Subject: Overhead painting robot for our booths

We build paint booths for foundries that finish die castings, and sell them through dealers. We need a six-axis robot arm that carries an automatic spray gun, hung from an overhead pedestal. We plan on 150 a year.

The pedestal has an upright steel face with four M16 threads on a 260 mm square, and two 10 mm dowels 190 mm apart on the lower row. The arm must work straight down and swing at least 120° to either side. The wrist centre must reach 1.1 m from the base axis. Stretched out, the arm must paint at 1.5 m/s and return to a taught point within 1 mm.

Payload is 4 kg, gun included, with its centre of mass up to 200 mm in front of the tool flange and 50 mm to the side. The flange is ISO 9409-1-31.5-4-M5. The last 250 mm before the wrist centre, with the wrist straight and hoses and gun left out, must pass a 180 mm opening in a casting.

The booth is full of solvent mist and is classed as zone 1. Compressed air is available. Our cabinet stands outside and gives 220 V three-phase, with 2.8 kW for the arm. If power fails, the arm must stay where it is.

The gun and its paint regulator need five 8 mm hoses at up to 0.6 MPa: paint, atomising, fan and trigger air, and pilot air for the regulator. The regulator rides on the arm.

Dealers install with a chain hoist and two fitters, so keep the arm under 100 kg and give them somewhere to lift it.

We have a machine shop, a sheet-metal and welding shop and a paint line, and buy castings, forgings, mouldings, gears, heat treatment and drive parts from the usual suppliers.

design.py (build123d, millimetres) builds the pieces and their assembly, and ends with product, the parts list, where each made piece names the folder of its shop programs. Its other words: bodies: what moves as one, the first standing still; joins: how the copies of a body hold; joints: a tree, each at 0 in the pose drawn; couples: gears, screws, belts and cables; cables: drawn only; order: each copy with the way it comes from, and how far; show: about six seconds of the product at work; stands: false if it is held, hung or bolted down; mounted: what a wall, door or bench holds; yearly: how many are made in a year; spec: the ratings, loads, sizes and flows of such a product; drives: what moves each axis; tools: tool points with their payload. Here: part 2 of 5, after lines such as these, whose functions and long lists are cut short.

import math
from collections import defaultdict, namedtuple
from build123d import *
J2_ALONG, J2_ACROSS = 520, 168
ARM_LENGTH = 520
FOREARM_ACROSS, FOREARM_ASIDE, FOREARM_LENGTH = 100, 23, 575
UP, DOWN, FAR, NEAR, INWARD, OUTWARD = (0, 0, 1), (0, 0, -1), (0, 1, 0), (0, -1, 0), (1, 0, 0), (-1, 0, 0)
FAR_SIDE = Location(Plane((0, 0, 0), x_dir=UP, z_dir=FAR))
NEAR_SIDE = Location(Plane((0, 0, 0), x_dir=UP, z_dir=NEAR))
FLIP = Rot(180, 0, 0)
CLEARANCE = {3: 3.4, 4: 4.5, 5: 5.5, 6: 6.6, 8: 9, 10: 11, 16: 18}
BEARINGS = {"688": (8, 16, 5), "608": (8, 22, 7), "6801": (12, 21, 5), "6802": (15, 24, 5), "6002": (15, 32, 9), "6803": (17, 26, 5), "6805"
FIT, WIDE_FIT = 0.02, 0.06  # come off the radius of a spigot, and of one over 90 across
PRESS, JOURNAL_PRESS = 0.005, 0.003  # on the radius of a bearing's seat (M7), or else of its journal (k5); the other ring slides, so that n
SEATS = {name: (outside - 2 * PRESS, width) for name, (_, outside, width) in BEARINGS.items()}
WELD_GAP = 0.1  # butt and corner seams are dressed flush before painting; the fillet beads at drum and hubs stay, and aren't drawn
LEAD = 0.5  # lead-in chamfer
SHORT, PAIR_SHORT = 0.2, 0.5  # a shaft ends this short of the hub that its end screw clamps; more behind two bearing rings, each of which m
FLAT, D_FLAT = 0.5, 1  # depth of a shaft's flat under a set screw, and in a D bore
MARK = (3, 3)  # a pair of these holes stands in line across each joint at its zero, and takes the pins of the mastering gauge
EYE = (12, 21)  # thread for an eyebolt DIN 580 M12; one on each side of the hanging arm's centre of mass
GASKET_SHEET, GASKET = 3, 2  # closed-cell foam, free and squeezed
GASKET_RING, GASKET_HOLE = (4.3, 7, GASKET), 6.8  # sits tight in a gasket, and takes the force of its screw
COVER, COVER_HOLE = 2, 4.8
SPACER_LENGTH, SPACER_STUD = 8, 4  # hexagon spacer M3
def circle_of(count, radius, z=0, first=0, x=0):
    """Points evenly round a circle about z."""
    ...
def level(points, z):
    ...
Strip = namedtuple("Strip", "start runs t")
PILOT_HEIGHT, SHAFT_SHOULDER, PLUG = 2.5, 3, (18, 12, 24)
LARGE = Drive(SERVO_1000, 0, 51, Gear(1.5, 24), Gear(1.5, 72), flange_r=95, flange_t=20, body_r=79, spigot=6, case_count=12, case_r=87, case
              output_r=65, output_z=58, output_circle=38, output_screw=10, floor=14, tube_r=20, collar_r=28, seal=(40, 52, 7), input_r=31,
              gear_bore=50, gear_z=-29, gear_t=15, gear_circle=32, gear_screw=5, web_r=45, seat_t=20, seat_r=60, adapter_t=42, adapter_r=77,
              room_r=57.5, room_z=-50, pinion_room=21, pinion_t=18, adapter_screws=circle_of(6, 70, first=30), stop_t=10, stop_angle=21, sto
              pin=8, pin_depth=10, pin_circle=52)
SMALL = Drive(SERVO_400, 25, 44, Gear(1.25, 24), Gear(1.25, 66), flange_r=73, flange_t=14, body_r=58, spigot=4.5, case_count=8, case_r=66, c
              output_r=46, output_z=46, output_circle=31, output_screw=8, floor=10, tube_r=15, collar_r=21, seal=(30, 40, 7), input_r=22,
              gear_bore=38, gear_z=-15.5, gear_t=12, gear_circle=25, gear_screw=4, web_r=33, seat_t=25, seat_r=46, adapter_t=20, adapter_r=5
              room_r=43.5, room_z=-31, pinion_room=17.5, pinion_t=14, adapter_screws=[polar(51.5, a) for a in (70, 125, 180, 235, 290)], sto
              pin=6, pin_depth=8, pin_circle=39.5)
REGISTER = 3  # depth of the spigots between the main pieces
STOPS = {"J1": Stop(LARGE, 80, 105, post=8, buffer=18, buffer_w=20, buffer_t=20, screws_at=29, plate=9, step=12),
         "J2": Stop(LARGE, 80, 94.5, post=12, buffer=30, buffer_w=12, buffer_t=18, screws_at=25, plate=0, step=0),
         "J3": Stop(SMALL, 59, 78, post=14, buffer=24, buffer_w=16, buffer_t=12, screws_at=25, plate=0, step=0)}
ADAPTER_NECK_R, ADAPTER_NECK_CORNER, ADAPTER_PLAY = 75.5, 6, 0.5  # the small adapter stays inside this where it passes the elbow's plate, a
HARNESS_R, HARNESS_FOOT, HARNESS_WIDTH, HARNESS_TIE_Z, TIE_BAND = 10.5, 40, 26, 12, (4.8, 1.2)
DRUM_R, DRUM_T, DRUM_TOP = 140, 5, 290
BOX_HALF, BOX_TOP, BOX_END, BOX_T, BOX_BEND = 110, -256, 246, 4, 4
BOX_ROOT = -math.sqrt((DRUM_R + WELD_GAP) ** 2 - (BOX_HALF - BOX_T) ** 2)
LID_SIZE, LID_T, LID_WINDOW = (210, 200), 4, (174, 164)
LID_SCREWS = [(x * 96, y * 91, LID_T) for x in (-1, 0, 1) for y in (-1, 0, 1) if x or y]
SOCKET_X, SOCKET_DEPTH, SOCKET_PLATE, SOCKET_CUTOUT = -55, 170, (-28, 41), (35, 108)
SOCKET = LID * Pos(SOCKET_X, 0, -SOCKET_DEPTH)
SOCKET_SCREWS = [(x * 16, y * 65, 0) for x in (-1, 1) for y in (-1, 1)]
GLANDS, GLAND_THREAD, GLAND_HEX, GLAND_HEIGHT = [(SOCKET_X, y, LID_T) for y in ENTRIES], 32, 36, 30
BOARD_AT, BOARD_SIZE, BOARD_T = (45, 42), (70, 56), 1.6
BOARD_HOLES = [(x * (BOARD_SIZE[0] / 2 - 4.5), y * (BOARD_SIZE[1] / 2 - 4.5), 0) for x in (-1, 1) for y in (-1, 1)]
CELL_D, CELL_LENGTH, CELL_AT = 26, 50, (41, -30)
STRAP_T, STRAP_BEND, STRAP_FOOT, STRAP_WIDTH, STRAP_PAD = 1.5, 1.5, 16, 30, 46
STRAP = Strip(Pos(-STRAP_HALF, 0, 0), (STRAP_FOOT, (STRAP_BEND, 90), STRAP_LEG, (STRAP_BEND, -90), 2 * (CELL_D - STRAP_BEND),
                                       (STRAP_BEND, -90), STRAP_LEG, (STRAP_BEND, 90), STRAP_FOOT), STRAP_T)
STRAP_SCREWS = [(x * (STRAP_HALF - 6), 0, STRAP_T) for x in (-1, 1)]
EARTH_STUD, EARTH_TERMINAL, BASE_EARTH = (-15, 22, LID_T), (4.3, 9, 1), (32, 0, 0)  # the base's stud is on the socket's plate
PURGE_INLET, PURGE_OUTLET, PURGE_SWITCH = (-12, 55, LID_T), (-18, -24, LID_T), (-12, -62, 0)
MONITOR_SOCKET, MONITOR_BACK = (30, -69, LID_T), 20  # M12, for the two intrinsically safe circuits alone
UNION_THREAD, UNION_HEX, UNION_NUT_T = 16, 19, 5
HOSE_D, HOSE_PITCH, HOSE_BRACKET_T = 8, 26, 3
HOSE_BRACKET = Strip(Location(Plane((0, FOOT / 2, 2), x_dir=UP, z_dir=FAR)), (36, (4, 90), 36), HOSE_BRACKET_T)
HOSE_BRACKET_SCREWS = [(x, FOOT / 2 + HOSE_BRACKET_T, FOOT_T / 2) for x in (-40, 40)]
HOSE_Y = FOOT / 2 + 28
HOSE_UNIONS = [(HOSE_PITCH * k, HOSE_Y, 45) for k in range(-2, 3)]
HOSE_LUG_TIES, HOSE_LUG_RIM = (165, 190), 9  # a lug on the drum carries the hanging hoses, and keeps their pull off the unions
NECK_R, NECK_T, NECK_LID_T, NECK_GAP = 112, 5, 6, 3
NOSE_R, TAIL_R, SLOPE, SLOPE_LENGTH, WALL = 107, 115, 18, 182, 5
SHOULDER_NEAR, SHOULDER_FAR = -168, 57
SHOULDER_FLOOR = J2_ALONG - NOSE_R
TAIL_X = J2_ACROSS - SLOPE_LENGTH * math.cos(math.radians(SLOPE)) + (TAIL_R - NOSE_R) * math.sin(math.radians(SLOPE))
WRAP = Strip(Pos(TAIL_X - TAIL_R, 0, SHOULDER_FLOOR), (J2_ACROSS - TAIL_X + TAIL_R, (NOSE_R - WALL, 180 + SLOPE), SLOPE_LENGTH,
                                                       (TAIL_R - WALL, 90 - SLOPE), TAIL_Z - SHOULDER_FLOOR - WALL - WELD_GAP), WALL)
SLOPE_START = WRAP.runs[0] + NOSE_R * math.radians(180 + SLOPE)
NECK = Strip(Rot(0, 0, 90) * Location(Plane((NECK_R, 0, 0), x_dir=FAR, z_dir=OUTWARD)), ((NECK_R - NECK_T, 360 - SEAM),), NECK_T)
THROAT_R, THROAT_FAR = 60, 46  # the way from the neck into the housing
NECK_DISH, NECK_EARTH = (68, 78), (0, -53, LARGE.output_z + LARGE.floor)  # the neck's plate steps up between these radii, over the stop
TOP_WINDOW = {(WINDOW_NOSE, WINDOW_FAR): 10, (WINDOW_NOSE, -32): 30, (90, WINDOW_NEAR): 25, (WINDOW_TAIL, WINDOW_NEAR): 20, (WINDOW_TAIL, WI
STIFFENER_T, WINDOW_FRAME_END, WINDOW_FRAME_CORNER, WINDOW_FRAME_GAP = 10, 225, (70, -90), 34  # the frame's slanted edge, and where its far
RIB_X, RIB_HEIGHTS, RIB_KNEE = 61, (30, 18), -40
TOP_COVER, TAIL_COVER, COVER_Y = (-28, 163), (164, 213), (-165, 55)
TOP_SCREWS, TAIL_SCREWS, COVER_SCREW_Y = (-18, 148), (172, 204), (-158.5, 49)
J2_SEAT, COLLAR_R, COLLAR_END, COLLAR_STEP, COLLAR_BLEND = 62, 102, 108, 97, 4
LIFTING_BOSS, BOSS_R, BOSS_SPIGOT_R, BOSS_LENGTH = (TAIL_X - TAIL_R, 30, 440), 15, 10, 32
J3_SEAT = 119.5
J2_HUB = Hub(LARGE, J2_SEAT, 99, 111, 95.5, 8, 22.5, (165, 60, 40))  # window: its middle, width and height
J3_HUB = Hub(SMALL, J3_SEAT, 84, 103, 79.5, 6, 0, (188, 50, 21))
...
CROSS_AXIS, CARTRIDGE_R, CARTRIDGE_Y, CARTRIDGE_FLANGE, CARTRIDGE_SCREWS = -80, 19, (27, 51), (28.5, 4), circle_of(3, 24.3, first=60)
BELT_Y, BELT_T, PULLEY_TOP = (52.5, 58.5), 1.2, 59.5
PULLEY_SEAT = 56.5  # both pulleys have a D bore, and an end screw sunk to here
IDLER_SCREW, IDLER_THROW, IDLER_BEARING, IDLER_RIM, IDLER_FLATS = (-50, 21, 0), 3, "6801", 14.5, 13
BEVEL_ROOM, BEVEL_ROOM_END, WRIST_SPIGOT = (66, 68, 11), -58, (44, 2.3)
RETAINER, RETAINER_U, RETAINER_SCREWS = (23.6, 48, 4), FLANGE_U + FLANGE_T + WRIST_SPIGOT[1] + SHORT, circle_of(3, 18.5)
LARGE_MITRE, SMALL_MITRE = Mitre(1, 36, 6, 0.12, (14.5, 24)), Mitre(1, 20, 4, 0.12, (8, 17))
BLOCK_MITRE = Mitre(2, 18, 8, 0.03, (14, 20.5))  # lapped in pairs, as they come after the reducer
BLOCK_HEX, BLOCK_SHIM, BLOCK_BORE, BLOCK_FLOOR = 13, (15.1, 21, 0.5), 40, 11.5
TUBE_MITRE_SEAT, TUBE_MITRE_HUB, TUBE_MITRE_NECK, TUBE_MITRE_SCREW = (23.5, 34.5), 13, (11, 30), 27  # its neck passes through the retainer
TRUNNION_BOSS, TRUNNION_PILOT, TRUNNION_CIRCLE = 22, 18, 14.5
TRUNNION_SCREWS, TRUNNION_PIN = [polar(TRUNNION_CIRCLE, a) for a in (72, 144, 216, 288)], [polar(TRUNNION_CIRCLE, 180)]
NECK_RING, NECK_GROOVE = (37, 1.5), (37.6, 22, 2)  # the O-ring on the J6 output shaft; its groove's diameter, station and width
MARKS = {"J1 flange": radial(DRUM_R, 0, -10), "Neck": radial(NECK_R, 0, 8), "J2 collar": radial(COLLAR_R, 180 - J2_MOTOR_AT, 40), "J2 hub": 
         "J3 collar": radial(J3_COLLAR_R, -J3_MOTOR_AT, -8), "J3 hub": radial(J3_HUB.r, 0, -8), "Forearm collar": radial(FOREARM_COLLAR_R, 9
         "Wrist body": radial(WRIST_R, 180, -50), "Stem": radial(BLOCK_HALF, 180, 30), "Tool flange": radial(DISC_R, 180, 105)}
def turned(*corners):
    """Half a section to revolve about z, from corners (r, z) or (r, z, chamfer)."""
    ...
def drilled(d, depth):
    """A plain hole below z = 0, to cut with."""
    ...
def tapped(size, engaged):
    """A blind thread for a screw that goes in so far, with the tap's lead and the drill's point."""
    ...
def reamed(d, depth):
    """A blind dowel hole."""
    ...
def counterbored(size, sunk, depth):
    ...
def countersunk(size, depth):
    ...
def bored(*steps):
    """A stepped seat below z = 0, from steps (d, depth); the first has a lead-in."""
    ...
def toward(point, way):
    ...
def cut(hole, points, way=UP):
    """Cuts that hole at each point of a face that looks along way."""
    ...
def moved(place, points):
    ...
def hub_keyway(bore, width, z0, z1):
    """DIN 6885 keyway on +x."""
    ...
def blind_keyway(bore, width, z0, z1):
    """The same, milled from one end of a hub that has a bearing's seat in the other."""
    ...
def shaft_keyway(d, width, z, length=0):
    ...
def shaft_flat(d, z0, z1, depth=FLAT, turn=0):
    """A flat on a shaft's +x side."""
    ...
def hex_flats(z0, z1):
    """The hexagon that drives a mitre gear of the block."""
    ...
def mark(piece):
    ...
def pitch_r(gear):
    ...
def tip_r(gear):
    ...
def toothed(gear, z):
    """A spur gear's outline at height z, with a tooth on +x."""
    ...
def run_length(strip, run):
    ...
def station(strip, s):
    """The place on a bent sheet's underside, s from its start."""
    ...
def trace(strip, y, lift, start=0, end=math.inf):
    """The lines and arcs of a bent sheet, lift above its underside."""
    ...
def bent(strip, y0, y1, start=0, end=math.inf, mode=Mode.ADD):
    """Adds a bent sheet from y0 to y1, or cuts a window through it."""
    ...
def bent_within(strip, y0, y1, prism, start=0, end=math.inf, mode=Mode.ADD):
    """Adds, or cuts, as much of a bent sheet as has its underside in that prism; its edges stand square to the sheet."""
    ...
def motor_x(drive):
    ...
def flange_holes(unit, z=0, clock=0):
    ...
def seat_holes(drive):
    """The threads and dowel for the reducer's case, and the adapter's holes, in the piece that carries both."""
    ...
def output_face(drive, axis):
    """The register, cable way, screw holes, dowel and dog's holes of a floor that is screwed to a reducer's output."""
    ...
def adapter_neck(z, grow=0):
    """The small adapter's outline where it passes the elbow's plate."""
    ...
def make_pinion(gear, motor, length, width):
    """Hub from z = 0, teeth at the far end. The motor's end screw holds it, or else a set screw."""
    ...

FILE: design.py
def make_box_end():
    with BuildPart() as part:
        with BuildSketch() as outline:
            with Locations((BOX_TOP + BOX_T + WELD_GAP, 0)):
                Rectangle(BOX_ROOT - BOX_TOP - BOX_T - 4, 2 * (BOX_HALF - BOX_T - WELD_GAP), align=(Align.MIN, Align.CENTER))
            fillet(outline.vertices().group_by(Axis.X)[0], BOX_BEND)
            Circle(DRUM_R + WELD_GAP, mode=Mode.SUBTRACT)
        extrude(amount=BOX_T)
    return part.part


def make_socket_plate():
    half = math.sqrt((DRUM_R - DRUM_T - WELD_GAP) ** 2 - SOCKET.position.X ** 2)
    with BuildPart() as part:
        with BuildSketch():
            with Locations((sum(SOCKET_PLATE) / 2, 0)):
                Rectangle(SOCKET_PLATE[1] - SOCKET_PLATE[0], 2 * half)
            RectangleRounded(*SOCKET_CUTOUT, 2, mode=Mode.SUBTRACT)  # size 24B heavy-duty connector
        extrude(amount=BOX_T)
        cut(drilled(4, BOX_T), level([*SOCKET_SCREWS, BASE_EARTH], BOX_T))
    return part.part


def make_box_lid():
    with BuildPart() as part:
        with BuildSketch():
            RectangleRounded(*LID_SIZE, 6)
        extrude(amount=LID_T)
        cut(drilled(COVER_HOLE, LID_T), LID_SCREWS)
        cut(drilled(4, LID_T), [EARTH_STUD] + level(moved(Pos(*CELL_AT), STRAP_SCREWS), LID_T))
        cut(drilled(3, LID_T), level(moved(Pos(*BOARD_AT), BOARD_HOLES), LID_T))
        cut(drilled(UNION_THREAD + 0.5, LID_T), level([PURGE_INLET, PURGE_OUTLET, PURGE_SWITCH, MONITOR_SOCKET], LID_T))
        cut(drilled(GLAND_THREAD + 0.5, LID_T), GLANDS)
    return part.part


def make_lid_gasket():
    with BuildPart() as part:
        with BuildSketch():
            RectangleRounded(*LID_SIZE, 6)
            RectangleRounded(*LID_WINDOW, 8, mode=Mode.SUBTRACT)
        extrude(amount=GASKET_SHEET)
        cut(drilled(GASKET_HOLE, GASKET_SHEET), level(LID_SCREWS, GASKET_SHEET))
    return part.part


def make_cell_strap():
    with BuildPart() as part:
        bent(STRAP, -STRAP_WIDTH / 2, STRAP_WIDTH / 2)
        cut(drilled(CLEARANCE[4], STRAP_T), STRAP_SCREWS)
    return part.part


def make_battery_board():
    with BuildPart() as part:
        Box(*BOARD_SIZE, BOARD_T, align=(Align.CENTER, Align.CENTER, Align.MIN))
        cut(drilled(3.2, BOARD_T), level(BOARD_HOLES, BOARD_T))
    return part.part


def make_hose_bracket():
    with BuildPart() as part:
        bent(HOSE_BRACKET, -2 * HOSE_PITCH - UNION_THREAD, 2 * HOSE_PITCH + UNION_THREAD)
        cut(drilled(CLEARANCE[5], HOSE_BRACKET_T), HOSE_BRACKET_SCREWS, FAR)
        cut(drilled(UNION_THREAD + 0.5, HOSE_BRACKET_T), HOSE_UNIONS)
    return part.part


def make_hose_lug():  # x along the drum, y away from J1
    (first, last), root = HOSE_LUG_TIES, math.sqrt((DRUM_R + WELD_GAP) ** 2 - TIE_R ** 2)
    with BuildPart() as part:
        with BuildSketch() as outline:
            with Locations(((first + last) / 2, root)):
                Trapezoid(last - first + 6 * HOSE_LUG_RIM, HOSE_Y + TIE_R + HOSE_LUG_RIM - root, 75, align=(Align.CENTER, Align.MIN))
            fillet(outline.vertices().group_by(Axis.Y)[-1], HOSE_LUG_RIM)
        extrude(amount=BRACKET_T)
        cut(drilled(6, BRACKET_T), [(x, HOSE_Y + side * (TIE_R + TIE_BAND[1] / 2), BRACKET_T) for x in HOSE_LUG_TIES for side in (-1, 1)])
    return part.part


# ================================================================ shoulder
def make_neck():
    with BuildPart() as part:
        bent(NECK, DRUM_TOP + NECK_GAP - SHOULDER_FLOOR + NECK_LID_T, 0)
        mark("Neck")
    return part.part


def make_neck_plate():
    under, over, step = LARGE.output_z - REGISTER, LARGE.output_z + LARGE.floor, STOPS["J1"].step
    r, (inner, outer) = NECK_R - NECK_T - WELD_GAP, NECK_DISH
    with BuildPart() as part:
        revolve(turned((0, under), (outer, under, LEAD), (outer, under + step), (r, under + step), (r, over + step), (inner, over + step, LEAD), (inner, over), (0, over)), Axis.Z)
        output_face(LARGE, "J1")
        cut(drilled(4, LARGE.floor), [NECK_EARTH])
    return part.part


def throat(z):
    with BuildSketch(Plane.XY.offset(z)) as opening:
        Circle(THROAT_R)
        with Locations((0, THROAT_FAR)):
            Rectangle(2 * THROAT_R, THROAT_R, align=(Align.CENTER, Align.MIN), mode=Mode.SUBTRACT)
    return opening.sketch


def make_neck_lid():
    with BuildPart() as part:
        Cylinder(NECK_R, NECK_LID_T, align=(Align.CENTER, Align.CENTER, Align.MIN))
        extrude(throat(0), NECK_LID_T, mode=Mode.SUBTRACT)
    return part.part


def cover_screws(stations, lift):
    """Places on the shoulder's top, z outward, lift above the wrap."""
    return [station(WRAP, SLOPE_START + s) * Pos(0, y, -lift) * FLIP for s in stations for y in COVER_SCREW_Y]


def top_strip(span, lift, t):
    """A sheet that follows the shoulder's top between two stations, lift above the wrap."""
    start, end = span
    runs = [(NOSE_R + lift, math.degrees(-start / NOSE_R))] * (start < 0) + [min(end, SLOPE_LENGTH) - max(start, 0)]
    runs += [(TAIL_R + lift, math.degrees((end - SLOPE_LENGTH) / TAIL_R))] * (end > SLOPE_LENGTH)
    return Strip(station(WRAP, SLOPE_START + start) * Pos(0, 0, -lift - t), tuple(runs), t)


SLOPE_PLANE = Plane(station(WRAP, SLOPE_START))  # x down the slope, z into the shoulder
WINDOW_FRAME = top_strip((0, WINDOW_FRAME_END), -WALL - STIFFENER_T, STIFFENER_T)
INSIDE_Y = (SHOULDER_NEAR + WALL + WELD_GAP, SHOULDER_FAR - WALL - WELD_GAP)


def top_window():
    """Cuts the window through the wrap, or through the frame under it."""
    with BuildSketch(SLOPE_PLANE) as outline:
        Polygon(*TOP_WINDOW, align=None)
        for corner, radius in TOP_WINDOW.items():
            fillet(outline.vertices().sort_by_distance((*corner, 0))[0], radius)
    prism = extrude(outline.sketch, WALL + STIFFENER_T, both=True, mode=Mode.PRIVATE)
    bent_within(top_strip((TOP_COVER[0], TAIL_COVER[1]), -WALL - STIFFENER_T, WALL + STIFFENER_T), *COVER_Y, prism, mode=Mode.SUBTRACT)


def make_window_frame():
    (near, far), (heel, toe) = INSIDE_Y, WINDOW_FRAME_CORNER
    with BuildPart() as part:
        bent(WINDOW_FRAME, near, far)
        with BuildSketch(SLOPE_PLANE) as corners:
            Polygon((0, toe), (0, near), (heel, near), align=None)
            Rectangle(WINDOW_FRAME_GAP, SHOULDER_FAR, align=(Align.MIN, Align.MIN))
        extrude(corners.sketch, 2 * (WALL + STIFFENER_T), mode=Mode.SUBTRACT)
        top_window()
        with Locations(*cover_screws((*TOP_SCREWS[1:], *TAIL_SCREWS), 0)):
            add(drilled(4, WALL + STIFFENER_T + 1), mode=Mode.SUBTRACT)
    return part.part


def make_floor_rib():  # x sideways, y up from the floor
    (near, far), (high, low) = INSIDE_Y, RIB_HEIGHTS
    with BuildPart() as part:
        with BuildSketch():
            Polygon((near, 0), (far, 0), (far, low), (RIB_KNEE, high), (near, high), align=None)
        extrude(amount=STIFFENER_T)
    return part.part


def make_shoulder_wrap():
    with BuildPart() as part:
        bent(WRAP, SHOULDER_NEAR + WALL, SHOULDER_FAR)
        top_window()
        extrude(throat(SHOULDER_FLOOR), WALL, mode=Mode.SUBTRACT)
        cut(drilled(2 * (BOSS_SPIGOT_R + WELD_GAP), WALL), [LIFTING_BOSS], OUTWARD)
        with Locations(*cover_screws(TOP_SCREWS + TAIL_SCREWS, 0.5)):
            add(drilled(4, WALL + 1), mode=Mode.SUBTRACT)
    return part.part


def make_lifting_boss():
    with BuildPart() as part:
        revolve(turned((0, 0), (BOSS_SPIGOT_R, 0, 1.5), (BOSS_SPIGOT_R, -WALL), (BOSS_R, -WALL), (BOSS_R, -BOSS_LENGTH, LEAD), (0, -BOSS_LENGTH)), Axis.Z)
        cut(tapped(*EYE), [(0, 0, 0)])
    return part.part


def shoulder_side(y, inset):
    edges = trace(WRAP, y, inset, inset)
    corner = Vector(TAIL_X - TAIL_R + inset, y, SHOULDER_FLOOR + inset)
    return Face(Wire([*edges[:-1], Edge.make_line(edges[-1] @ 0, corner)]))


def make_shoulder_near_side():
    with BuildPart() as part:
        extrude(shoulder_side(SHOULDER_NEAR, 0), WALL, dir=FAR)
    return part.part


def make_shoulder_far_side():
    with BuildPart() as part:
        extrude(shoulder_side(SHOULDER_FAR, WALL + WELD_GAP), WALL, dir=NEAR)
        cut(drilled(2 * (COLLAR_STEP + WELD_GAP), WALL), [(J2_ACROSS, SHOULDER_FAR, J2_ALONG)], FAR)
    return part.part


def make_shoulder_cover(span, screws):
    with BuildPart() as part:
        bent(top_strip(span, GASKET, COVER), *COVER_Y)
        with Locations(*cover_screws(screws, GASKET + COVER + 0.5)):
            add(drilled(COVER_HOLE, COVER + 1), mode=Mode.SUBTRACT)
    return part.part


def make_top_cover():
    return make_shoulder_cover(TOP_COVER, TOP_SCREWS)


def make_tail_cover():
    return make_shoulder_cover(TAIL_COVER, TAIL_SCREWS)


SHOULDER_GASKET = top_strip((TOP_COVER[0], TAIL_COVER[1]), GASKET - GASKET_SHEET, GASKET_SHEET)


def make_shoulder_gasket():  # one sheet under both covers and their seam
    with BuildPart() as part:
        bent(SHOULDER_GASKET, *COVER_Y)
        with Locations(*cover_screws(TOP_SCREWS + TAIL_SCREWS, GASKET + 0.5)):
            add(drilled(GASKET_HOLE, GASKET_SHEET + 1), mode=Mode.SUBTRACT)
    return part.part


def make_j2_collar():
    d, end, step = LARGE, COLLAR_END - J2_SEAT, SHOULDER_FAR - J2_SEAT
    with BuildPart() as part:
        revolve(turned((d.seat_r, -d.seat_t, LEAD), (COLLAR_STEP, -d.seat_t, LEAD), (COLLAR_STEP, step), (COLLAR_R + COLLAR_BLEND, step), (COLLAR_R + COLLAR_BLEND, step + 1),
                       (COLLAR_R, step + 1 + COLLAR_BLEND), (COLLAR_R, end, 1), (d.flange_r + 1, end, LEAD), (d.flange_r + 1, 0), (d.body_r, 0, LEAD), (d.body_r, -d.spigot), (d.seat_r, -d.spigot)), Axis.Z)
        seat_holes(d)
        mark("J2 collar")
    return part.part


# ================================================================ upper arm: x along the arm, z sideways
def cap_holes(hub, z):
    return circle_of(hub.screws, hub.r - CAP_SCREW_IN, z, hub.first)


def make_hub(hub, axis, way):
    d, start, end, bore = hub.drive, hub.start - hub.seat, HUB_END - hub.seat, hub.r - HUB_WALL
    middle, width, height = hub.window
    with BuildPart() as part:
        revolve(turned((0, d.output_z - REGISTER), (hub.skirt_r, d.output_z - REGISTER), (hub.skirt_r, start, LEAD), (hub.r, start, 1), (hub.r, end), (bore, end, LEAD),
                       (bore, d.output_z + d.floor), (0, d.output_z + d.floor)), Axis.Z)
        output_face(d, axis)
        cut(tapped(4, 8), cap_holes(hub, end))
        if hub is J2_HUB:
            cut(drilled(4, d.floor), [ARM_EARTH])
            mark("J2 hub")
        else:
            cut(drilled(MARK[0], HUB_WALL), MARKS["J3 hub"][:1], MARKS["J3 hub"][1])
        with BuildSketch(Plane((way * hub.r, 0, middle - hub.seat), x_dir=FAR, z_dir=(way, 0, 0))):
            RectangleRounded(width, height, 8)
        extrude(amount=-HUB_WALL - 8, mode=Mode.SUBTRACT)
    return part.part


def make_j2_hub():
    return make_hub(J2_HUB, "J2", 1)


def make_j3_hub():
    return make_hub(J3_HUB, "J3", -1)


def make_cap(hub):
    spigot = hub.r - HUB_WALL - 0.1
    with BuildPart() as part:
        revolve(turned((0, CAP_DEPTH), (hub.r, CAP_DEPTH, 1), (hub.r, 0), (spigot, 0), (spigot, -2, LEAD), (spigot - 2, -2), (spigot - 2, CAP_DEPTH - CAP_T), (0, CAP_DEPTH - CAP_T)), Axis.Z)
        cut(counterbored(4, 4, CAP_DEPTH), cap_holes(hub, CAP_DEPTH))
        if hub is J2_HUB:
            with BuildSketch(Plane.XY.offset(CAP_DEPTH)):
                RectangleRounded(CAP_PANEL, CAP_PANEL, 7, rotation=CAP_PANEL_TURN)
            extrude(amount=-CAP_PANEL_DEPTH, mode=Mode.SUBTRACT)
    return part.part


def make_arm_box():
    with BuildPart() as part:
        with BuildSketch(Plane.YZ):
            RectangleRounded(ARM_WIDTH, ARM_DEPTH, ARM_CORNER)
            RectangleRounded(ARM_WIDTH - 2 * ARM_WALL, ARM_DEPTH - 2 * ARM_WALL, ARM_CORNER - ARM_WALL, mode=Mode.SUBTRACT)
        extrude(amount=ARM_LENGTH)
        for x, hub in ((0, J2_HUB), (ARM_LENGTH, J3_HUB)):
            cut(drilled(2 * (hub.r + WELD_GAP), ARM_DEPTH), [(x, 0, ARM_DEPTH / 2)])
        with BuildSketch(Plane((HATCH_AT, 0, ARM_DEPTH / 2))):
            RectangleRounded(*HATCH_WINDOW, 12)
        extrude(amount=-ARM_WALL, mode=Mode.SUBTRACT)
        cut(drilled(4, ARM_WALL), moved(Pos(HATCH_AT, 0, ARM_DEPTH / 2), HATCH_SCREWS))
    return part.part


def make_hatch():
    with BuildPart() as part:
        with BuildSketch():
            RectangleRounded(*HATCH_SIZE, 3)
        extrude(amount=COVER)
        cut(drilled(CLEARANCE[4], COVER), level(HATCH_SCREWS, COVER))
    return part.part


# ================================================================ elbow
def facet(k):
    """Length and heading of the elbow's facet k."""
    (x0, u0), (x1, u1) = FACETS[k:k + 2]
    return math.hypot(x1 - x0, u1 - u0), math.degrees(math.atan2(u1 - u0, x1 - x0))


def setback(radius, angle):
    return radius * math.tan(math.radians(angle / 2))


FIRST_FACET = Pos(FACETS[0][0], 0, ELBOW_REAR) * Rot(0, -facet(0)[1], 0)
FACET_TURNS = [facet(k + 1)[1] - facet(k)[1] for k in (0, 1)]
FACET_CUTS = [setback(FACET_BEND + PLATE_T, turn) for turn in FACET_TURNS]
FACET_ENDS = [t * math.sin(a := math.radians(facet(k)[1])) - short * math.cos(a) + WELD_GAP for t, k, short in ((PLATE_T, 0, REAR_SHORT), (NOSE_T, 2, 0))]
FACET_STRIP = Strip(FIRST_FACET * Pos(FACET_ENDS[0], 0, 0), (facet(0)[0] - FACET_ENDS[0] - FACET_CUTS[0], (FACET_BEND, FACET_TURNS[0]), facet(1)[0] - sum(FACET_CUTS),
                                                             (FACET_BEND, FACET_TURNS[1]), facet(2)[0] - FACET_CUTS[1] - FACET_ENDS[1]), PLATE_T)
LIP_CUT, LIP_START = setback(LIP_BEND, facet(0)[1]), -GASKET / math.sin(math.radians(facet(0)[1]))
LIP_ROOT = FIRST_FACET * Pos(LIP_START, 0, 0)
REAR_COVER = Strip(Pos(-HOOD_R, 0, ELBOW_REAR - GASKET - REAR_T), (HOOD_R + LIP_ROOT.position.X - LIP_CUT, (LIP_BEND, facet(0)[1]), LIP - LIP_START - LIP_CUT), REAR_T)
LIP_SCREWS = [FIRST_FACET * Pos(LIP_SCREW_AT, y, -REAR_T) * FLIP for y in LIP_SCREW_Y]
FRONT_FACET = Pos(FACETS[2][0], 0, FACETS[2][1]) * Rot(0, -facet(2)[1], 0)
HOOD_LIP = Strip(FRONT_FACET * Location(Plane((0, -HOOD_R, COVER + HOOD_RELIEF), x_dir=DOWN, z_dir=FAR)), (HOOD_RELIEF, (COVER, 90), HOOD_LIP_FLAT), COVER)
HOOD_LIP_SCREWS = [FRONT_FACET * Pos(x, HOOD_LIP_Y, -COVER) * FLIP for x in HOOD_LIP_AT]
J3_DRIVE = Pos(FOREARM_ACROSS, J3_SEAT - FOREARM_ASIDE, 0) * FAR_SIDE * Rot(0, 0, J3_MOTOR_AT)


def elbow_side(y, rear, front, edge=RAIL[0]):
    """The elbow's outline from the side, between two stations along the forearm."""
    with BuildSketch(Plane.XZ.offset(-y)) as outline:
        Polygon((edge, ELBOW_REAR), *FACETS, (edge, ELBOW_NOSE), align=None)
        fillet(outline.vertices().group_by(Axis.X)[-1], FACET_BEND + PLATE_T)
        with Locations((0, (rear + front) / 2)):
            Rectangle(4 * FACETS[1][0], front - rear, mode=Mode.INTERSECT)
    return outline.sketch


def elbow_end(u, top, r=FRAME_R):
    """The elbow's outline from the end: half round, then straight up to top."""
    with BuildSketch(Plane.XY.offset(u)) as outline:
        Circle(r)
        Rectangle(top, 2 * r, align=(Align.MIN, Align.CENTER))
    return outline.sketch


def sideways(points, y):
    return [(x, y, u) for x, u in points]


def hood_screws(r):
    """The places of the screws in the hood's two sides, that far from its middle."""
    return [toward(p, FAR) for p in sideways(HOOD_ROW, r)] + [toward(p, NEAR) for p in sideways(HOOD_ROW + HOOD_LUGS, -r)]

def make_elbow_plate():
    with BuildPart() as part:
        extrude(elbow_side(FRAME_R, ELBOW_REAR + PLATE_T, NOSE_BACK), PLATE_T, dir=NEAR)
        extrude(adapter_neck(-J3_COLLAR_T, 2 * ADAPTER_PLAY).moved(J3_DRIVE), PLATE_T, dir=NEAR, mode=Mode.SUBTRACT)
        cut(drilled(4, PLATE_T), sideways(HOOD_ROW, FRAME_R), FAR)
    return part.part


def frame_window():
    """Cuts the window of the elbow's near side, round the lugs for the hood's screws."""
    rear, front, rim = ELBOW_REAR + PLATE_T + 12, NOSE_BACK - 12, 7.5
    with BuildSketch(Plane.XZ.offset(FRAME_R)) as window:
        Polygon((RAIL[1], rear), (122, rear), (FACETS[1][0] - rim, -95), (FACETS[2][0] - rim, 13), (87, front), (RAIL[1], front), align=None)
        fillet([v for v in window.vertices() if v.Y > front - 1 or v.X < RAIL[1] + 1], 12)
        for (x, u), root in zip(HOOD_LUGS, (FACETS[1][0], RAIL[0])):
            with Locations(((x + root) / 2, u)):
                SlotCenterToCenter(abs(x - root), 14, mode=Mode.SUBTRACT)
    extrude(window.sketch, PLATE_T, both=True, mode=Mode.SUBTRACT)


def make_elbow_frame():
    with BuildPart() as part:
        extrude(elbow_side(-FRAME_R, ELBOW_REAR + PLATE_T, NOSE_BACK), PLATE_T, dir=FAR)
        frame_window()
        cut(drilled(4, PLATE_T), sideways(HOOD_ROW + HOOD_LUGS, -FRAME_R), NEAR)
    return part.part


def make_facet_strip():
    with BuildPart() as part:
        bent(FACET_STRIP, PLATE_T - FRAME_R, FRAME_R - PLATE_T)
        with Locations(*LIP_SCREWS, *HOOD_LIP_SCREWS):
            add(drilled(4, REAR_T + PLATE_T), mode=Mode.SUBTRACT)
    return part.part


def make_rear_ring(u, top, t):
    with BuildPart() as part:
        extrude(elbow_end(u, top), t)
        extrude(elbow_end(u, FACETS[0][0] - 12, FRAME_R - REAR_RIM), t, mode=Mode.SUBTRACT)
    return part.part


def make_rear_frame():
    return make_rear_ring(ELBOW_REAR, FACETS[0][0] - REAR_SHORT, PLATE_T)


def make_rear_gasket():
    return make_rear_ring(ELBOW_REAR - GASKET, REAR_COVER.runs[0] - HOOD_R, GASKET_SHEET)


def make_nose_cuff():
    with BuildPart() as part:
        with BuildSketch(Plane.XZ) as outline:
            Polygon((HOOD_R, CUFF_HORN), (HOOD_R, NOSE_BACK), (-HOOD_R, NOSE_BACK), (-HOOD_R, CUFF_BACK), (CUFF_KNEE, CUFF_BACK), (CUFF_TIP, CUFF_HORN), align=None)
            fillet(outline.vertices().sort_by_distance((CUFF_KNEE, CUFF_BACK, 0))[0], 15)
        bent_within(CUFF, -ELBOW_NOSE, 0, extrude(outline.sketch, HOOD_R, both=True, mode=Mode.PRIVATE))
    return part.part


def make_nose_plate():
    with BuildPart() as part:
        extrude(elbow_end(NOSE_BACK, FACETS[3][0]), NOSE_T)
        cut(bored((2 * COLLAR_SPIGOT_R, NOSE_T)), [(0, 0, ELBOW_NOSE)])
        cut(counterbored(5, 5.2, NOSE_T), level(COLLAR_SCREWS, NOSE_BACK), DOWN)
        cut(drilled(5, NOSE_T), level(HOUSING_SCREWS + BRACKET_SCREWS + TIE_SCREWS, ELBOW_NOSE))
        cut(tapped(4, 4), [ELBOW_EARTH])
        cut(tapped(4, 4), [ELBOW_INNER_EARTH], DOWN)
    return part.part


def make_j3_collar():
    d = SMALL
    with BuildPart() as part:
        revolve(turned((d.seat_r, -J3_COLLAR_T, LEAD + J3_COLLAR_T - d.seat_t), (J3_COLLAR_R, -J3_COLLAR_T), (J3_COLLAR_R, 0, 1), (d.body_r, 0, LEAD), (d.body_r, -d.spigot), (d.seat_r, -d.spigot)), Axis.Z)
        extrude(adapter_neck(-J3_COLLAR_T, ADAPTER_PLAY), J3_COLLAR_T - d.seat_t, dir=UP, mode=Mode.SUBTRACT)
        cut(drilled(2 * d.pinion_room, 16), [(motor_x(d), 0, -d.seat_t)], DOWN)
        seat_holes(d)
        mark("J3 collar")
    return part.part


def hood_sheet(strip, hole):
    """Adds the hood's U, or its gasket's; the front edge stands back for the lip's bend."""
    bent(strip, -ELBOW_NOSE, -ELBOW_REAR)
    extrude(elbow_side(-HOOD_R, ELBOW_REAR, ELBOW_NOSE, -HOOD_R), 2 * HOOD_R, dir=FAR, mode=Mode.INTERSECT)
    with Locations(FRONT_FACET):
        Box(4 * facet(2)[0], 4 * HOOD_R, 2 * (COVER + HOOD_RELIEF), mode=Mode.SUBTRACT)
    cut(drilled(2 * HOOD_NOTCH, HOOD_R), [(FOREARM_ACROSS, HOOD_R, 0)], FAR)
    with Locations(*hood_screws(HOOD_R)):
        add(drilled(hole, COVER + GASKET_SHEET), mode=Mode.SUBTRACT)


def make_elbow_hood():
    with BuildPart() as part:
        hood_sheet(HOOD, COVER_HOLE)
        bent(HOOD_LIP, -HOOD_LIP_SPAN[1], -HOOD_LIP_SPAN[0])
        with Locations(*HOOD_LIP_SCREWS):
            add(drilled(COVER_HOLE, COVER), mode=Mode.SUBTRACT)
        cut(drilled(4, COVER), sideways([TEST_PORT], -HOOD_R), NEAR)
    return part.part


def make_elbow_gasket():  # one closed frame under all of the hood's edges
    with BuildPart() as part:
        hood_sheet(ELBOW_GASKET, GASKET_HOLE)
        bent(ELBOW_GASKET, -NOSE_BACK, -ELBOW_REAR - PLATE_T, HOOD_EDGE, HOOD_EDGE + run_length(ELBOW_GASKET, ELBOW_GASKET.runs[1]), mode=Mode.SUBTRACT)
        frame_window()
    return part.part


def make_rear_cover():
    with BuildPart() as part:
        bent(REAR_COVER, -HOOD_R, HOOD_R)
        extrude(elbow_end(ELBOW_REAR - GASKET - REAR_T, FACETS[1][0], HOOD_R), 2 * LIP, mode=Mode.INTERSECT)
        with Locations(*LIP_SCREWS):
            add(drilled(COVER_HOLE, REAR_T), mode=Mode.SUBTRACT)
    return part.part


def make_cover_hook():  # x from the frame's inner edge, y from the cover
    throat = GASKET + PLATE_T
    with BuildPart() as part:
        with BuildSketch():
            Polygon((1, 0), (21, 0), (9, HOOK_HEIGHT), (-HOOK_LAP, HOOK_HEIGHT), (-HOOK_LAP, throat + GASKET_SHEET - GASKET), (-2, throat), (1, throat), align=None)
        extrude(amount=HOOK_T)
    return part.part


def make_forearm_collar():
    r, seal, width = SEATS["6812"][0] / 2, FOREARM_SEAL[1] / 2, BEARINGS["6812"][2]
    with BuildPart() as part:
        revolve(turned((r, COLLAR_SPIGOT_U, LEAD), (COLLAR_SPIGOT_R - FIT, COLLAR_SPIGOT_U, LEAD), (COLLAR_SPIGOT_R - FIT, ELBOW_NOSE), (FOREARM_COLLAR_R, ELBOW_NOSE),
                       (FOREARM_COLLAR_R, COLLAR_END_U, 1.5), (seal, COLLAR_END_U, LEAD), (seal, COLLAR_END_U - 9), (r, COLLAR_END_U - 9, LEAD), (r, FRONT_BEARING), (r - 2.5, FRONT_BEARING),
                       (r - 2.5, NOSE_BACK + width), (r, NOSE_BACK + width)), Axis.Z)
        cut(tapped(5, 11.2), level(COLLAR_SCREWS, ELBOW_NOSE), DOWN)
        mark("Forearm collar")
    return part.part


def make_j4_housing():
    seat, width, (rear, front), spigot = SEATS["6805"][0], BEARINGS["6805"][2], ROLL_BEARINGS, CASE_ROOM[0][0] / 2 - FIT
    with BuildPart() as part:
        revolve(turned((0, rear), (spigot, rear, LEAD), (spigot, HOUSING_BACK), (HOUSING_R, HOUSING_BACK, LEAD), (HOUSING_R, NOSE_BACK, LEAD), (0, NOSE_BACK)), Axis.Z)
        cut(bored(*[(d, NOSE_BACK - u) for d, u in ((2 * COLLAR_SPIGOT_R, SPLINE_U[0]), (48, front + width), (seat, front), (seat - 3, rear))]), [(0, 0, NOSE_BACK)])
        cut(bored((seat, width)), [(0, 0, rear)], DOWN)
        cut(tapped(4, 6), level(SPLINE_SCREWS, SPLINE_U[0]))
        cut(counterbored(5, HOUSING_SUNK, NOSE_BACK - HOUSING_BACK), level(HOUSING_SCREWS, HOUSING_BACK), DOWN)
        cut(tapped(5, 11), level(CASE_SCREWS, HOUSING_BACK), DOWN)
    return part.part


def wrist_motor_place(drive):
    return Rot(0, 0, drive.at) * Pos(pitch_r(drive.pinion) + pitch_r(drive.gear), 0, CASE_BACK)


def pinion_seat(drive):
    """Where a wrist motor's pinion starts and ends, from the motor's flange."""
    return SHAFT_SHOULDER + drive.shims * SHIM[2], drive.teeth_u + (GEAR_T + PINION_T) / 2 - CASE_BACK


def pinion_room(drive):
    return math.ceil(2 * tip_r(drive.pinion) + 2), max(pinion_seat(drive)[1], drive.motor.reach) + 2


def make_wrist_gear_case():
    frame = WRIST_DRIVES["J4"].motor.frame + 2
    with BuildPart() as part:
        with BuildSketch(Plane.XY.offset(CASE_BACK)) as outline:
            Circle(CASE_R)
            with Locations((wrist_motor_place(WRIST_DRIVES["J4"]).position.X, 0)):
                RectangleRounded(frame, frame, 7)
            fillet([v for v in outline.vertices() if abs(abs(v.Y) - frame / 2) < 1e-4 and v.X < CASE_R], 11)
        extrude(amount=HOUSING_BACK - CASE_BACK)
        cut(bored(*[(d, HOUSING_BACK - u) for d, u in CASE_ROOM]), [(0, 0, HOUSING_BACK)])
        for drive in WRIST_DRIVES.values():
            place, motor = wrist_motor_place(drive), drive.motor
            cut(bored((motor.pilot, PILOT_HEIGHT + 1), pinion_room(drive)), [place.position], DOWN)
            cut(tapped(motor.screw, motor.screw + 3), moved(place, flange_holes(motor)), DOWN)
        cut(counterbored(5, CASE_SUNK, HOUSING_BACK - CASE_BACK), level(CASE_SCREWS, CASE_BACK), DOWN)
    return part.part


def make_valve_bracket():
    with BuildPart() as part:
        bent(VALVE_BRACKET, -BRACKET_WIDTH / 2, BRACKET_WIDTH / 2)
        cut(drilled(CLEARANCE[5], BRACKET_T), BRACKET_SCREWS)
        cut(drilled(CLEARANCE[5], BRACKET_T), VALVE_SCREWS, INWARD)
        with BuildSketch(Plane(((BRACKET_ROOT + BRACKET_REACH) / 2 - 4, 0, ELBOW_NOSE))):
            SlotOverall(12, 6)
        extrude(amount=BRACKET_T, mode=Mode.SUBTRACT)
    return part.part


def make_tie_bracket():
    with BuildPart() as part:
        bent(TIE_BRACKET, -BRACKET_WIDTH / 2, BRACKET_WIDTH / 2)
        cut(drilled(CLEARANCE[5], BRACKET_T), TIE_SCREWS)
        cut(drilled(6, BRACKET_T), moved(HOSE_TIE, [(-TIE_R, side * (TIE_R + TIE_BAND[1] / 2), 0) for side in (-1, 1)]), FAR)
    return part.part


# ================================================================ forearm
def make_forearm_spindle():
    r, width, track, front = BEARINGS["6812"][0] / 2, BEARINGS["6812"][2], FOREARM_SEAL[0] / 2, COLLAR_END_U + 1
    spigot, end = FOREARM_R - FOREARM_WALL - WELD_GAP, TUBE_START + 5
    with BuildPart() as part:
        revolve(turned((SPINDLE_BORE / 2, SPINDLE_END, LEAD), (r, SPINDLE_END, LEAD), (r, FRONT_BEARING + width), (track, FRONT_BEARING + width, 1), (track, front), (FOREARM_R, front, 1),
                       (FOREARM_R, TUBE_START), (spigot, TUBE_START), (spigot, end, LEAD), (spigot - 4, end), (spigot - 4, front + 10), (SPINDLE_BORE / 2, front + 10)), Axis.Z)
        cut(tapped(4, 7.5), level(ROLL_HUB_SCREWS, SPINDLE_END), DOWN)
        cut(reamed(ROLL_PIN[0], ROLL_PIN[1] - ROLL_PIN_SUNK), level(ROLL_PINS, SPINDLE_END), DOWN)
        mark("Forearm spindle")
    return part.part


def make_forearm_tube():
    with BuildPart() as part:
        with BuildSketch(Plane.XY.offset(TUBE_START)):
            Circle(FOREARM_R)
            Circle(FOREARM_R - FOREARM_WALL, mode=Mode.SUBTRACT)
        extrude(amount=FLANGE_U - TUBE_START)
    return part.part


def make_forearm_flange():
    front, spigot = FLANGE_U + FLANGE_T, FOREARM_R - FOREARM_WALL - WELD_GAP
    r, height = WRIST_SPIGOT
    with BuildPart() as part:
        with BuildSketch(Plane.XY.offset(FLANGE_U)):
            RectangleRounded(2 * WRIST_R, 2 * WRIST_HALF, FLANGE_CORNER)
        extrude(amount=FLANGE_T)
        revolve(turned((0, FLANGE_U - 2), (spigot, FLANGE_U - 2, LEAD), (spigot, front), (r - FIT, front), (r - FIT, front + height, LEAD), (0, front + height)), Axis.Z)
        cut(bored((SEATS["6803"][0], SEATS["6803"][1] - SHORT), (23, FLANGE_T + height + 2)), [(0, 0, front + height)])
        cut(tapped(3, 6), level(RETAINER_SCREWS, front + height))
        cut(tapped(4, 4), [FOREARM_EARTH], FAR)
        cut(countersunk(6, FLANGE_T), level(WRIST_SCREWS, FLANGE_U), DOWN)
    return part.part


def make_bearing_retainer():
    with BuildPart() as part:
        add(make_ring(*RETAINER))
        cut(drilled(CLEARANCE[3], RETAINER[2]), level(RETAINER_SCREWS, RETAINER[2]))
    return part.part


def make_j4_hub():
    spigot, end = SPINDLE_BORE / 2 - FIT, NOSE_BACK + 4
    with BuildPart() as part:
        revolve(turned((0, ROLL_HUB_U), (32.5, ROLL_HUB_U, LEAD), (32.5, NOSE_BACK), (spigot, NOSE_BACK), (spigot, end, LEAD), (0, end)), Axis.Z)
        cut(bored((2 * CUP_BOSS[0], CUP_U - ROLL_HUB_U), (ROLL_BORE, end - ROLL_HUB_U)), [(0, 0, ROLL_HUB_U)], DOWN)
        cut(counterbored(4, 4, NOSE_BACK - ROLL_HUB_U), level(ROLL_HUB_SCREWS, ROLL_HUB_U), DOWN)
        cut(drilled(5, end - CUP_U), level(CUP_SCREWS, CUP_U), DOWN)
        cut(reamed(ROLL_PIN[0], ROLL_PIN_SUNK), level(ROLL_PINS, NOSE_BACK))
    return part.part


APEX = FOREARM_LENGTH + CROSS_AXIS
# The three nested gears, each on the rear end of its shaft: bore, the hub's radius, the side of its hub, its set screw, the bearing of the next shaft that slides in it, its key's length.
# A key carries the torque, a small one because two of the shafts are thin tubes; the set screw opposite only keeps the gear on.
Nested = namedtuple("Nested", "bore hub side screw holds key")
NESTED_KEY = 2
NESTED_GEARS = {"J4": Nested(25, 18, 1, 4, "6803", 6), "J5": Nested(17, 13, 1, 4, "688", 6), "J6": Nested(JOURNAL, 9, -1, 3, None, 12)}


def nested_seat(axis):
    """The station of a nested gear's set screw, and those between which its bore runs."""
    nested, back = NESTED_GEARS[axis], WRIST_DRIVES[axis].teeth_u
    screw, end = back + GEAR_T / 2 + nested.side * (GEAR_T + GEAR_HUB) / 2, {"J4": ROLL_BEARINGS[0], "J5": WRIST_DRIVES["J4"].teeth_u, "J6": WRIST_DRIVES["J5"].teeth_u}[axis]
    return screw - 0.25 * (axis == "J5"), back + BEARINGS[nested.holds][2] + FLOAT if nested.holds else back - GEAR_HUB, end


def make_nested_gear(axis):  # its nose bears on the inner ring of the bearing before it
    nested, back, (screw, start, end) = NESTED_GEARS[axis], WRIST_DRIVES[axis].teeth_u, nested_seat(axis)
    nose, front = nested.bore / 2 + 1.2, back + GEAR_T
    with BuildPart() as part:
        extrude(toothed(WRIST_DRIVES[axis].gear, back), GEAR_T)
        if nested.holds:
            revolve(turned((0, front), (nested.hub, front), (nested.hub, end - 0.5), (nose, end - 0.5), (nose, end), (0, end)), Axis.Z)
            cut(bored((nested.bore, end - start)), [(0, 0, end)])
            cut(bored((BEARINGS[nested.holds][1], start - back)), [(0, 0, back)], DOWN)
            blind_keyway(nested.bore, NESTED_KEY, start, end)
        else:
            revolve(turned((0, start), (nested.hub, start, LEAD), (nested.hub, front), (nose, front), (nose, end), (0, end)), Axis.Z)
            cut(bored((nested.bore, end - start)), [(0, 0, end)])
            hub_keyway(nested.bore, NESTED_KEY, start, end)
        cut(drilled(nested.screw, nested.hub), [(-nested.hub, 0, screw)], OUTWARD)
    return part.part


def rear_flat(axis):
    """Where a nested shaft starts, and where the flat for its gear's set screw ends."""
    screw, start, _ = nested_seat(axis)
    return start + SHORT, screw + 3


def rear_key(axis):
    """The station of a nested gear's key."""
    return sum(nested_seat(axis)[1:]) / 2


def rear_seat(axis):
    """Cuts the keyway and the flat for a nested gear."""
    nested = NESTED_GEARS[axis]
    shaft_keyway(nested.bore, NESTED_KEY, rear_key(axis), nested.key)
    shaft_flat(nested.bore, *rear_flat(axis), turn=180)


def make_j4_wave_shaft():
    d, _, width = BEARINGS["6805"]
    start, shoulder, face, spigot = rear_flat("J4")[0], ROLL_BEARINGS[1] + width, ROLL_WAVE_U[0], ROLL_WAVE_BORE / 2 - FIT
    with BuildPart() as part:
        revolve(turned((ROLL_BORE / 2, start), (d / 2, start, LEAD), (d / 2, shoulder), (14.3, shoulder), (14.3, face - 5), (21, face - 5), (21, face), (spigot, face), (spigot, face + 4, LEAD),
                       (ROLL_BORE / 2, face + 4)), Axis.Z)
        cut(drilled(3, 5), level(ROLL_WAVE_SCREWS, face))
        rear_seat("J4")
    return part.part


TUBE_KEY, TUBE_FLAT = APEX - sum(TUBE_MITRE_SEAT) / 2, (APEX - TUBE_MITRE_SCREW - 3, APEX - TUBE_MITRE_SEAT[0] - SHORT)


def make_middle_tube():
    (outer, bore), (d, _, width) = MIDDLE_TUBE, BEARINGS["6803"]
    back, rear, front = rear_flat("J5")[0], WRIST_DRIVES["J4"].teeth_u + width, APEX - TUBE_MITRE_SEAT[1] - width
    with BuildPart() as part:
        revolve(turned((bore / 2, back), (d / 2, back, LEAD), (d / 2, rear), (outer / 2, rear), (outer / 2, front), (d / 2, front), (d / 2, TUBE_FLAT[1], LEAD), (bore / 2, TUBE_FLAT[1])), Axis.Z)
        rear_seat("J5")
        shaft_keyway(d, NESTED_KEY, TUBE_KEY)
        shaft_flat(d, *TUBE_FLAT, turn=180)
    return part.part


SHAFT_FLAT = (APEX - SMALL_MITRE.seat[1] - SHORT, APEX - SMALL_MITRE.seat[0] - SHORT)


def make_inner_shaft():
    r, journal, width = INNER_SHAFT_D / 2, JOURNAL / 2, BEARINGS["688"][2]
    back, rear, front = rear_flat("J6")[0], WRIST_DRIVES["J5"].teeth_u + width, APEX - SMALL_MITRE.seat[1] - SHIM[2] - width
    with BuildPart() as part:
        revolve(turned((0, back), (journal, back, LEAD), (journal, rear), (r, rear), (r, front), (journal, front), (journal, SHAFT_FLAT[1], LEAD), (0, SHAFT_FLAT[1])), Axis.Z)
        rear_seat("J6")
        shaft_flat(JOURNAL, *SHAFT_FLAT, D_FLAT)
        cut(tapped(3, 5), [(0, 0, SHAFT_FLAT[1])])
    return part.part


def make_wrist_pinion(axis):
    drive = WRIST_DRIVES[axis]
    start, end = pinion_seat(drive)
    return make_pinion(drive.pinion, drive.motor, end - start, PINION_T)


# ================================================================ wrist
def cheek_outline(plane):
    with BuildSketch(plane) as outline:
        Circle(WRIST_R)
        Rectangle(-WRIST_ROOT, 2 * WRIST_R, align=(Align.MAX, Align.CENTER))
    return outline.sketch


def belt_room(plane):
    with BuildSketch(plane) as room:
        with Locations((CROSS_AXIS / 2, 0)):
            RectangleRounded(*BELT_ROOM)
        with Locations(IDLER_SCREW):
            Circle(BEARINGS[IDLER_BEARING][1] / 2 + IDLER_THROW + 1)
    return room.sketch


def make_wrist_body():
    width, depth, corner = BEVEL_ROOM
    with BuildPart() as part:
        extrude(cheek_outline(Plane(FAR_SIDE)), CHEEK, both=True)
        with Locations((0, 0, NOTCH_ROOT)):
            Box(2 * WRIST_R, 2 * NOTCH_HALF, 2 * WRIST_R, align=(Align.CENTER, Align.CENTER, Align.MIN), mode=Mode.SUBTRACT)
        with BuildSketch(Plane.XY.offset(WRIST_ROOT)):
            RectangleRounded(width, depth, corner)
        extrude(amount=BEVEL_ROOM_END - WRIST_ROOT, mode=Mode.SUBTRACT)
        cut(bored((2 * WRIST_SPIGOT[0], WRIST_SPIGOT[1] + 0.5)), [(0, 0, WRIST_ROOT)], DOWN)
        cut(tapped(6, 10), level(WRIST_SCREWS, WRIST_ROOT), DOWN)
        cut(drilled(5, WRIST_R - width / 2 + 1), ROOT_PLUGS, OUTWARD)
        cut(drilled(4, WRIST_R - UNIT_R + 1), CHEEK_PLUGS, OUTWARD)
        seat = CARTRIDGE_Y[1] - CARTRIDGE_FLANGE[1]
        for side, way in ((FAR_SIDE, FAR), (NEAR_SIDE, NEAR)):
            extrude(belt_room(Plane(side).offset(BELT_FLOOR)), CHEEK - BELT_FLOOR, mode=Mode.SUBTRACT)
            cut(bored((2 * UNIT_R, CHEEK - UNIT_Y[0])), moved(side, [(0, 0, CHEEK)]), way)
            cut(bored((CHEEK_SEAL[1], UNIT_Y[0] - NOTCH_HALF - 1), (CHEEK_SEAL[0] + 3, UNIT_Y[0] - NOTCH_HALF)), moved(side, [(0, 0, UNIT_Y[0])]), way)
            cut(tapped(3, 6), moved(side, level(UNIT_SCREWS, UNIT_Y[0])), way)
            cut(drilled(2 * CARTRIDGE_FLANGE[0], BELT_FLOOR - seat), moved(side, [(CROSS_AXIS, 0, BELT_FLOOR)]), way)
            cut(bored((2 * CARTRIDGE_R, seat - depth / 2)), moved(side, [(CROSS_AXIS, 0, seat)]), way)
            cut(tapped(3, 8), moved(side * Pos(CROSS_AXIS, 0, seat), CARTRIDGE_SCREWS), way)
            cut(tapped(3, 8.5), moved(side, level([IDLER_SCREW, PLATE_ROW[1]], BELT_FLOOR) + level(PLATE_ROW[:1], CHEEK)), way)
            cut(tapped(4, 8), moved(side, level(PLATE_SCREWS, CHEEK)), way)
        mark("Wrist body")
    return part.part


def make_side_plate():
    with BuildPart() as part:
        extrude(cheek_outline(Plane.XY), SIDE_PLATE_T)
        extrude(belt_room(Plane.XY), BELT_FLOOR + SPACER_LENGTH - CHEEK, mode=Mode.SUBTRACT)
        cut(countersunk(4, SIDE_PLATE_T), level(PLATE_SCREWS, SIDE_PLATE_T))
        cut(drilled(CLEARANCE[3], SIDE_PLATE_T), level(PLATE_ROW, SIDE_PLATE_T))
    return part.part


# The pieces in a cheek lie along z from the wrist's middle
WAVE_BEARINGS = (WAVE_Y[0] - 0.5 - BEARINGS["688"][2], BELT_FLOOR - INPUT_LIP - BEARINGS["688"][2])


def output_flange(*inboard):
    """The flange on a strain wave unit's output; the cheek's seal runs on its rim. inboard: its corners on the block's side."""
    track, spigot, end = CHEEK_SEAL[0] / 2, OUTPUT_REGISTER - FIT, WAVE_Y[0] - 0.5
    revolve(turned(*inboard, (track, NOTCH_HALF, LEAD), (track, OUTPUT_Y), (spigot, OUTPUT_Y), (spigot, end, LEAD), (0, end)), Axis.Z)
    cut(bored((BEARINGS["688"][1], BEARINGS["688"][2] + FLOAT)), [(0, 0, end)])
    cut(countersunk(3, OUTPUT_Y - NOTCH_HALF), level(OUTPUT_SCREWS, NOTCH_HALF), DOWN)


def make_trunnion():
    start, pilot = BLOCK_SIDE - REGISTER, TRUNNION_PILOT / 2 - FIT
    with BuildPart() as part:
        output_flange((0, start), (pilot, start, LEAD), (pilot, BLOCK_SIDE), (TRUNNION_BOSS, BLOCK_SIDE), (TRUNNION_BOSS, NOTCH_HALF))
        cut(drilled(5, WAVE_Y[0] - BLOCK_SIDE), level(TRUNNION_SCREWS + TRUNNION_PIN, BLOCK_SIDE), DOWN)
    return part.part


def make_j6_output_shaft():
    start, shoulder, r, neck = BLOCK_MITRE.seat[0] + SHORT, BLOCK_MITRE.seat[1] + BLOCK_SHIM[2], BEARINGS["6002"][0] / 2, BLOCK_BORE / 2 - 0.2
    groove, at, width = NECK_GROOVE
    with BuildPart() as part:
        output_flange((0, start), (r, start, LEAD), (r, shoulder), (neck, shoulder), (neck, at), (groove / 2, at), (groove / 2, at + width), (neck, at + width), (neck, NOTCH_HALF))
        hex_flats(start, shoulder - SHORT)
        cut(tapped(5, 6), [(0, 0, start)], DOWN)
    return part.part


def make_wave_shaft():
    journal, spigot, (flange, t), (inner, outer) = JOURNAL / 2, WAVE_BORE / 2 - FIT, WAVE_FLANGE, WAVE_BEARINGS
    (back, face), end = WAVE_Y, PULLEY_SEAT - SHORT
    with BuildPart() as part:
        revolve(turned((0, inner), (journal + JOURNAL_PRESS, inner, LEAD), (journal + JOURNAL_PRESS, back - 0.5), (5, back - 0.5), (5, back), (spigot, back, LEAD), (spigot, face), (flange, face), (flange, face + t),
                       (5, face + t), (5, outer - SHIM[2]), (journal, outer - SHIM[2]), (journal, end, LEAD), (0, end)), Axis.Z)
        cut(countersunk(3, t), level(WAVE_SCREWS, face + t))
        shaft_flat(JOURNAL, BELT_FLOOR - INPUT_LIP - SHORT, end, D_FLAT)
        cut(tapped(3, 5), [(0, 0, end)])
    return part.part


def make_input_cover():
    boss, start = INPUT_BOSS
    with BuildPart() as part:
        revolve(turned((0, start), (boss, start, LEAD), (boss, UNIT_Y[1]), (UNIT_R - FIT, UNIT_Y[1]), (UNIT_R - FIT, BELT_FLOOR), (0, BELT_FLOOR)), Axis.Z)
        cut(bored((SEATS["688"][0], BELT_FLOOR - INPUT_LIP - start), (13.5, BELT_FLOOR - start)), [(0, 0, start)], DOWN)
        cut(drilled(SNAP_RING[1], SNAP_GROOVE), [(0, 0, WAVE_BEARINGS[1])])
        cut(drilled(CLEARANCE[3], BELT_FLOOR - UNIT_Y[1]), level(UNIT_SCREWS, BELT_FLOOR))
        cut(tapped(3, SPACER_STUD), level(PLATE_ROW[2:], BELT_FLOOR))
    return part.part


def make_cartridge():
    (start, end), (flange, t), r = CARTRIDGE_Y, CARTRIDGE_FLANGE, CARTRIDGE_R - FIT
    with BuildPart() as part:
        revolve(turned((0, start), (r, start, LEAD), (r, end - t), (flange - 0.2, end - t), (flange - 0.2, end), (0, end)), Axis.Z)
        cut(bored(SEATS["608"], (SEATS["608"][0] - 3, end - start)), [(0, 0, end)])
        cut(bored(SEATS["608"]), [(0, 0, start)], DOWN)
        cut(countersunk(3, t), level(CARTRIDGE_SCREWS, end))
    return part.part


PULLEY_FLAT = (CARTRIDGE_Y[1] - PAIR_SHORT, PULLEY_SEAT - PAIR_SHORT)


def make_cross_shaft(mitre):
    start, shoulder, journal = mitre.seat[0] + SHORT, mitre.seat[1] + SHIM[2], JOURNAL / 2
    with BuildPart() as part:
        revolve(turned((0, start), (journal, start, LEAD), (journal, shoulder), (6, shoulder), (6, CARTRIDGE_Y[0]), (journal, CARTRIDGE_Y[0]), (journal, PULLEY_FLAT[1], LEAD), (0, PULLEY_FLAT[1])), Axis.Z)
        shaft_flat(JOURNAL, start, mitre.seat[1] + SHORT, D_FLAT)
        shaft_flat(JOURNAL, *PULLEY_FLAT, D_FLAT)
        cut(tapped(3, 5), [(0, 0, start)], DOWN)
        cut(tapped(3, 5), [(0, 0, PULLEY_FLAT[1])])
    return part.part


IDLER_HEAD = (BELT_Y[1] - 0.5, PULLEY_TOP)


def make_idler_bush():
    (under, top), r = IDLER_HEAD, BEARINGS[IDLER_BEARING][0] / 2 + JOURNAL_PRESS
    with BuildPart() as part:
        revolve(turned((0, BELT_FLOOR), (r, BELT_FLOOR, 0.3), (r, under), (IDLER_RIM / 2, under), (IDLER_RIM / 2, top), (0, top)), Axis.Z)
        for turn in (90, 270):
            shaft_flat(IDLER_RIM, under, top, (IDLER_RIM - IDLER_FLATS) / 2, turn)
        cut(countersunk(3, top - BELT_FLOOR), [(-IDLER_THROW, 0, top)])
    return part.part

def make_tilting_block():
    with BuildPart() as part:
        Box(2 * BLOCK_HALF, 2 * BLOCK_SIDE, 2 * BLOCK_HALF)
        fillet(part.edges().filter_by(Axis.Y).group_by(Axis.Z)[0], 12)
        cut(bored((BLOCK_BORE, BLOCK_SIDE + BLOCK_FLOOR)), [(0, -BLOCK_SIDE, 0)], NEAR)
        cut(bored((BLOCK_BORE, BLOCK_HALF - BLOCK_FLOOR + 1)), [(0, 0, BLOCK_HALF)])
        cut(bored((TRUNNION_PILOT, REGISTER + 0.5)), [(0, BLOCK_SIDE, 0)], FAR)
        cut(drilled(CLEARANCE[5], BLOCK_SIDE - BLOCK_FLOOR), moved(FAR_SIDE, level(TRUNNION_SCREWS, BLOCK_SIDE)), FAR)
        cut(reamed(5, 6), moved(FAR_SIDE, level(TRUNNION_PIN, BLOCK_SIDE)), FAR)
        cut(tapped(4, 7.5), level(STEM_SCREWS, BLOCK_HALF))
    return part.part


STEM_BEARINGS, STEM_SEAL = (BLOCK_MITRE.seat[1] + BLOCK_SHIM[2], STEM_END - 11), (17, 24, 5)
STEM_SLEEVE = (15.2, 18, STEM_BEARINGS[1] - STEM_BEARINGS[0] - BEARINGS["6002"][2])  # takes the end screw's force past the balls, and sets their preload
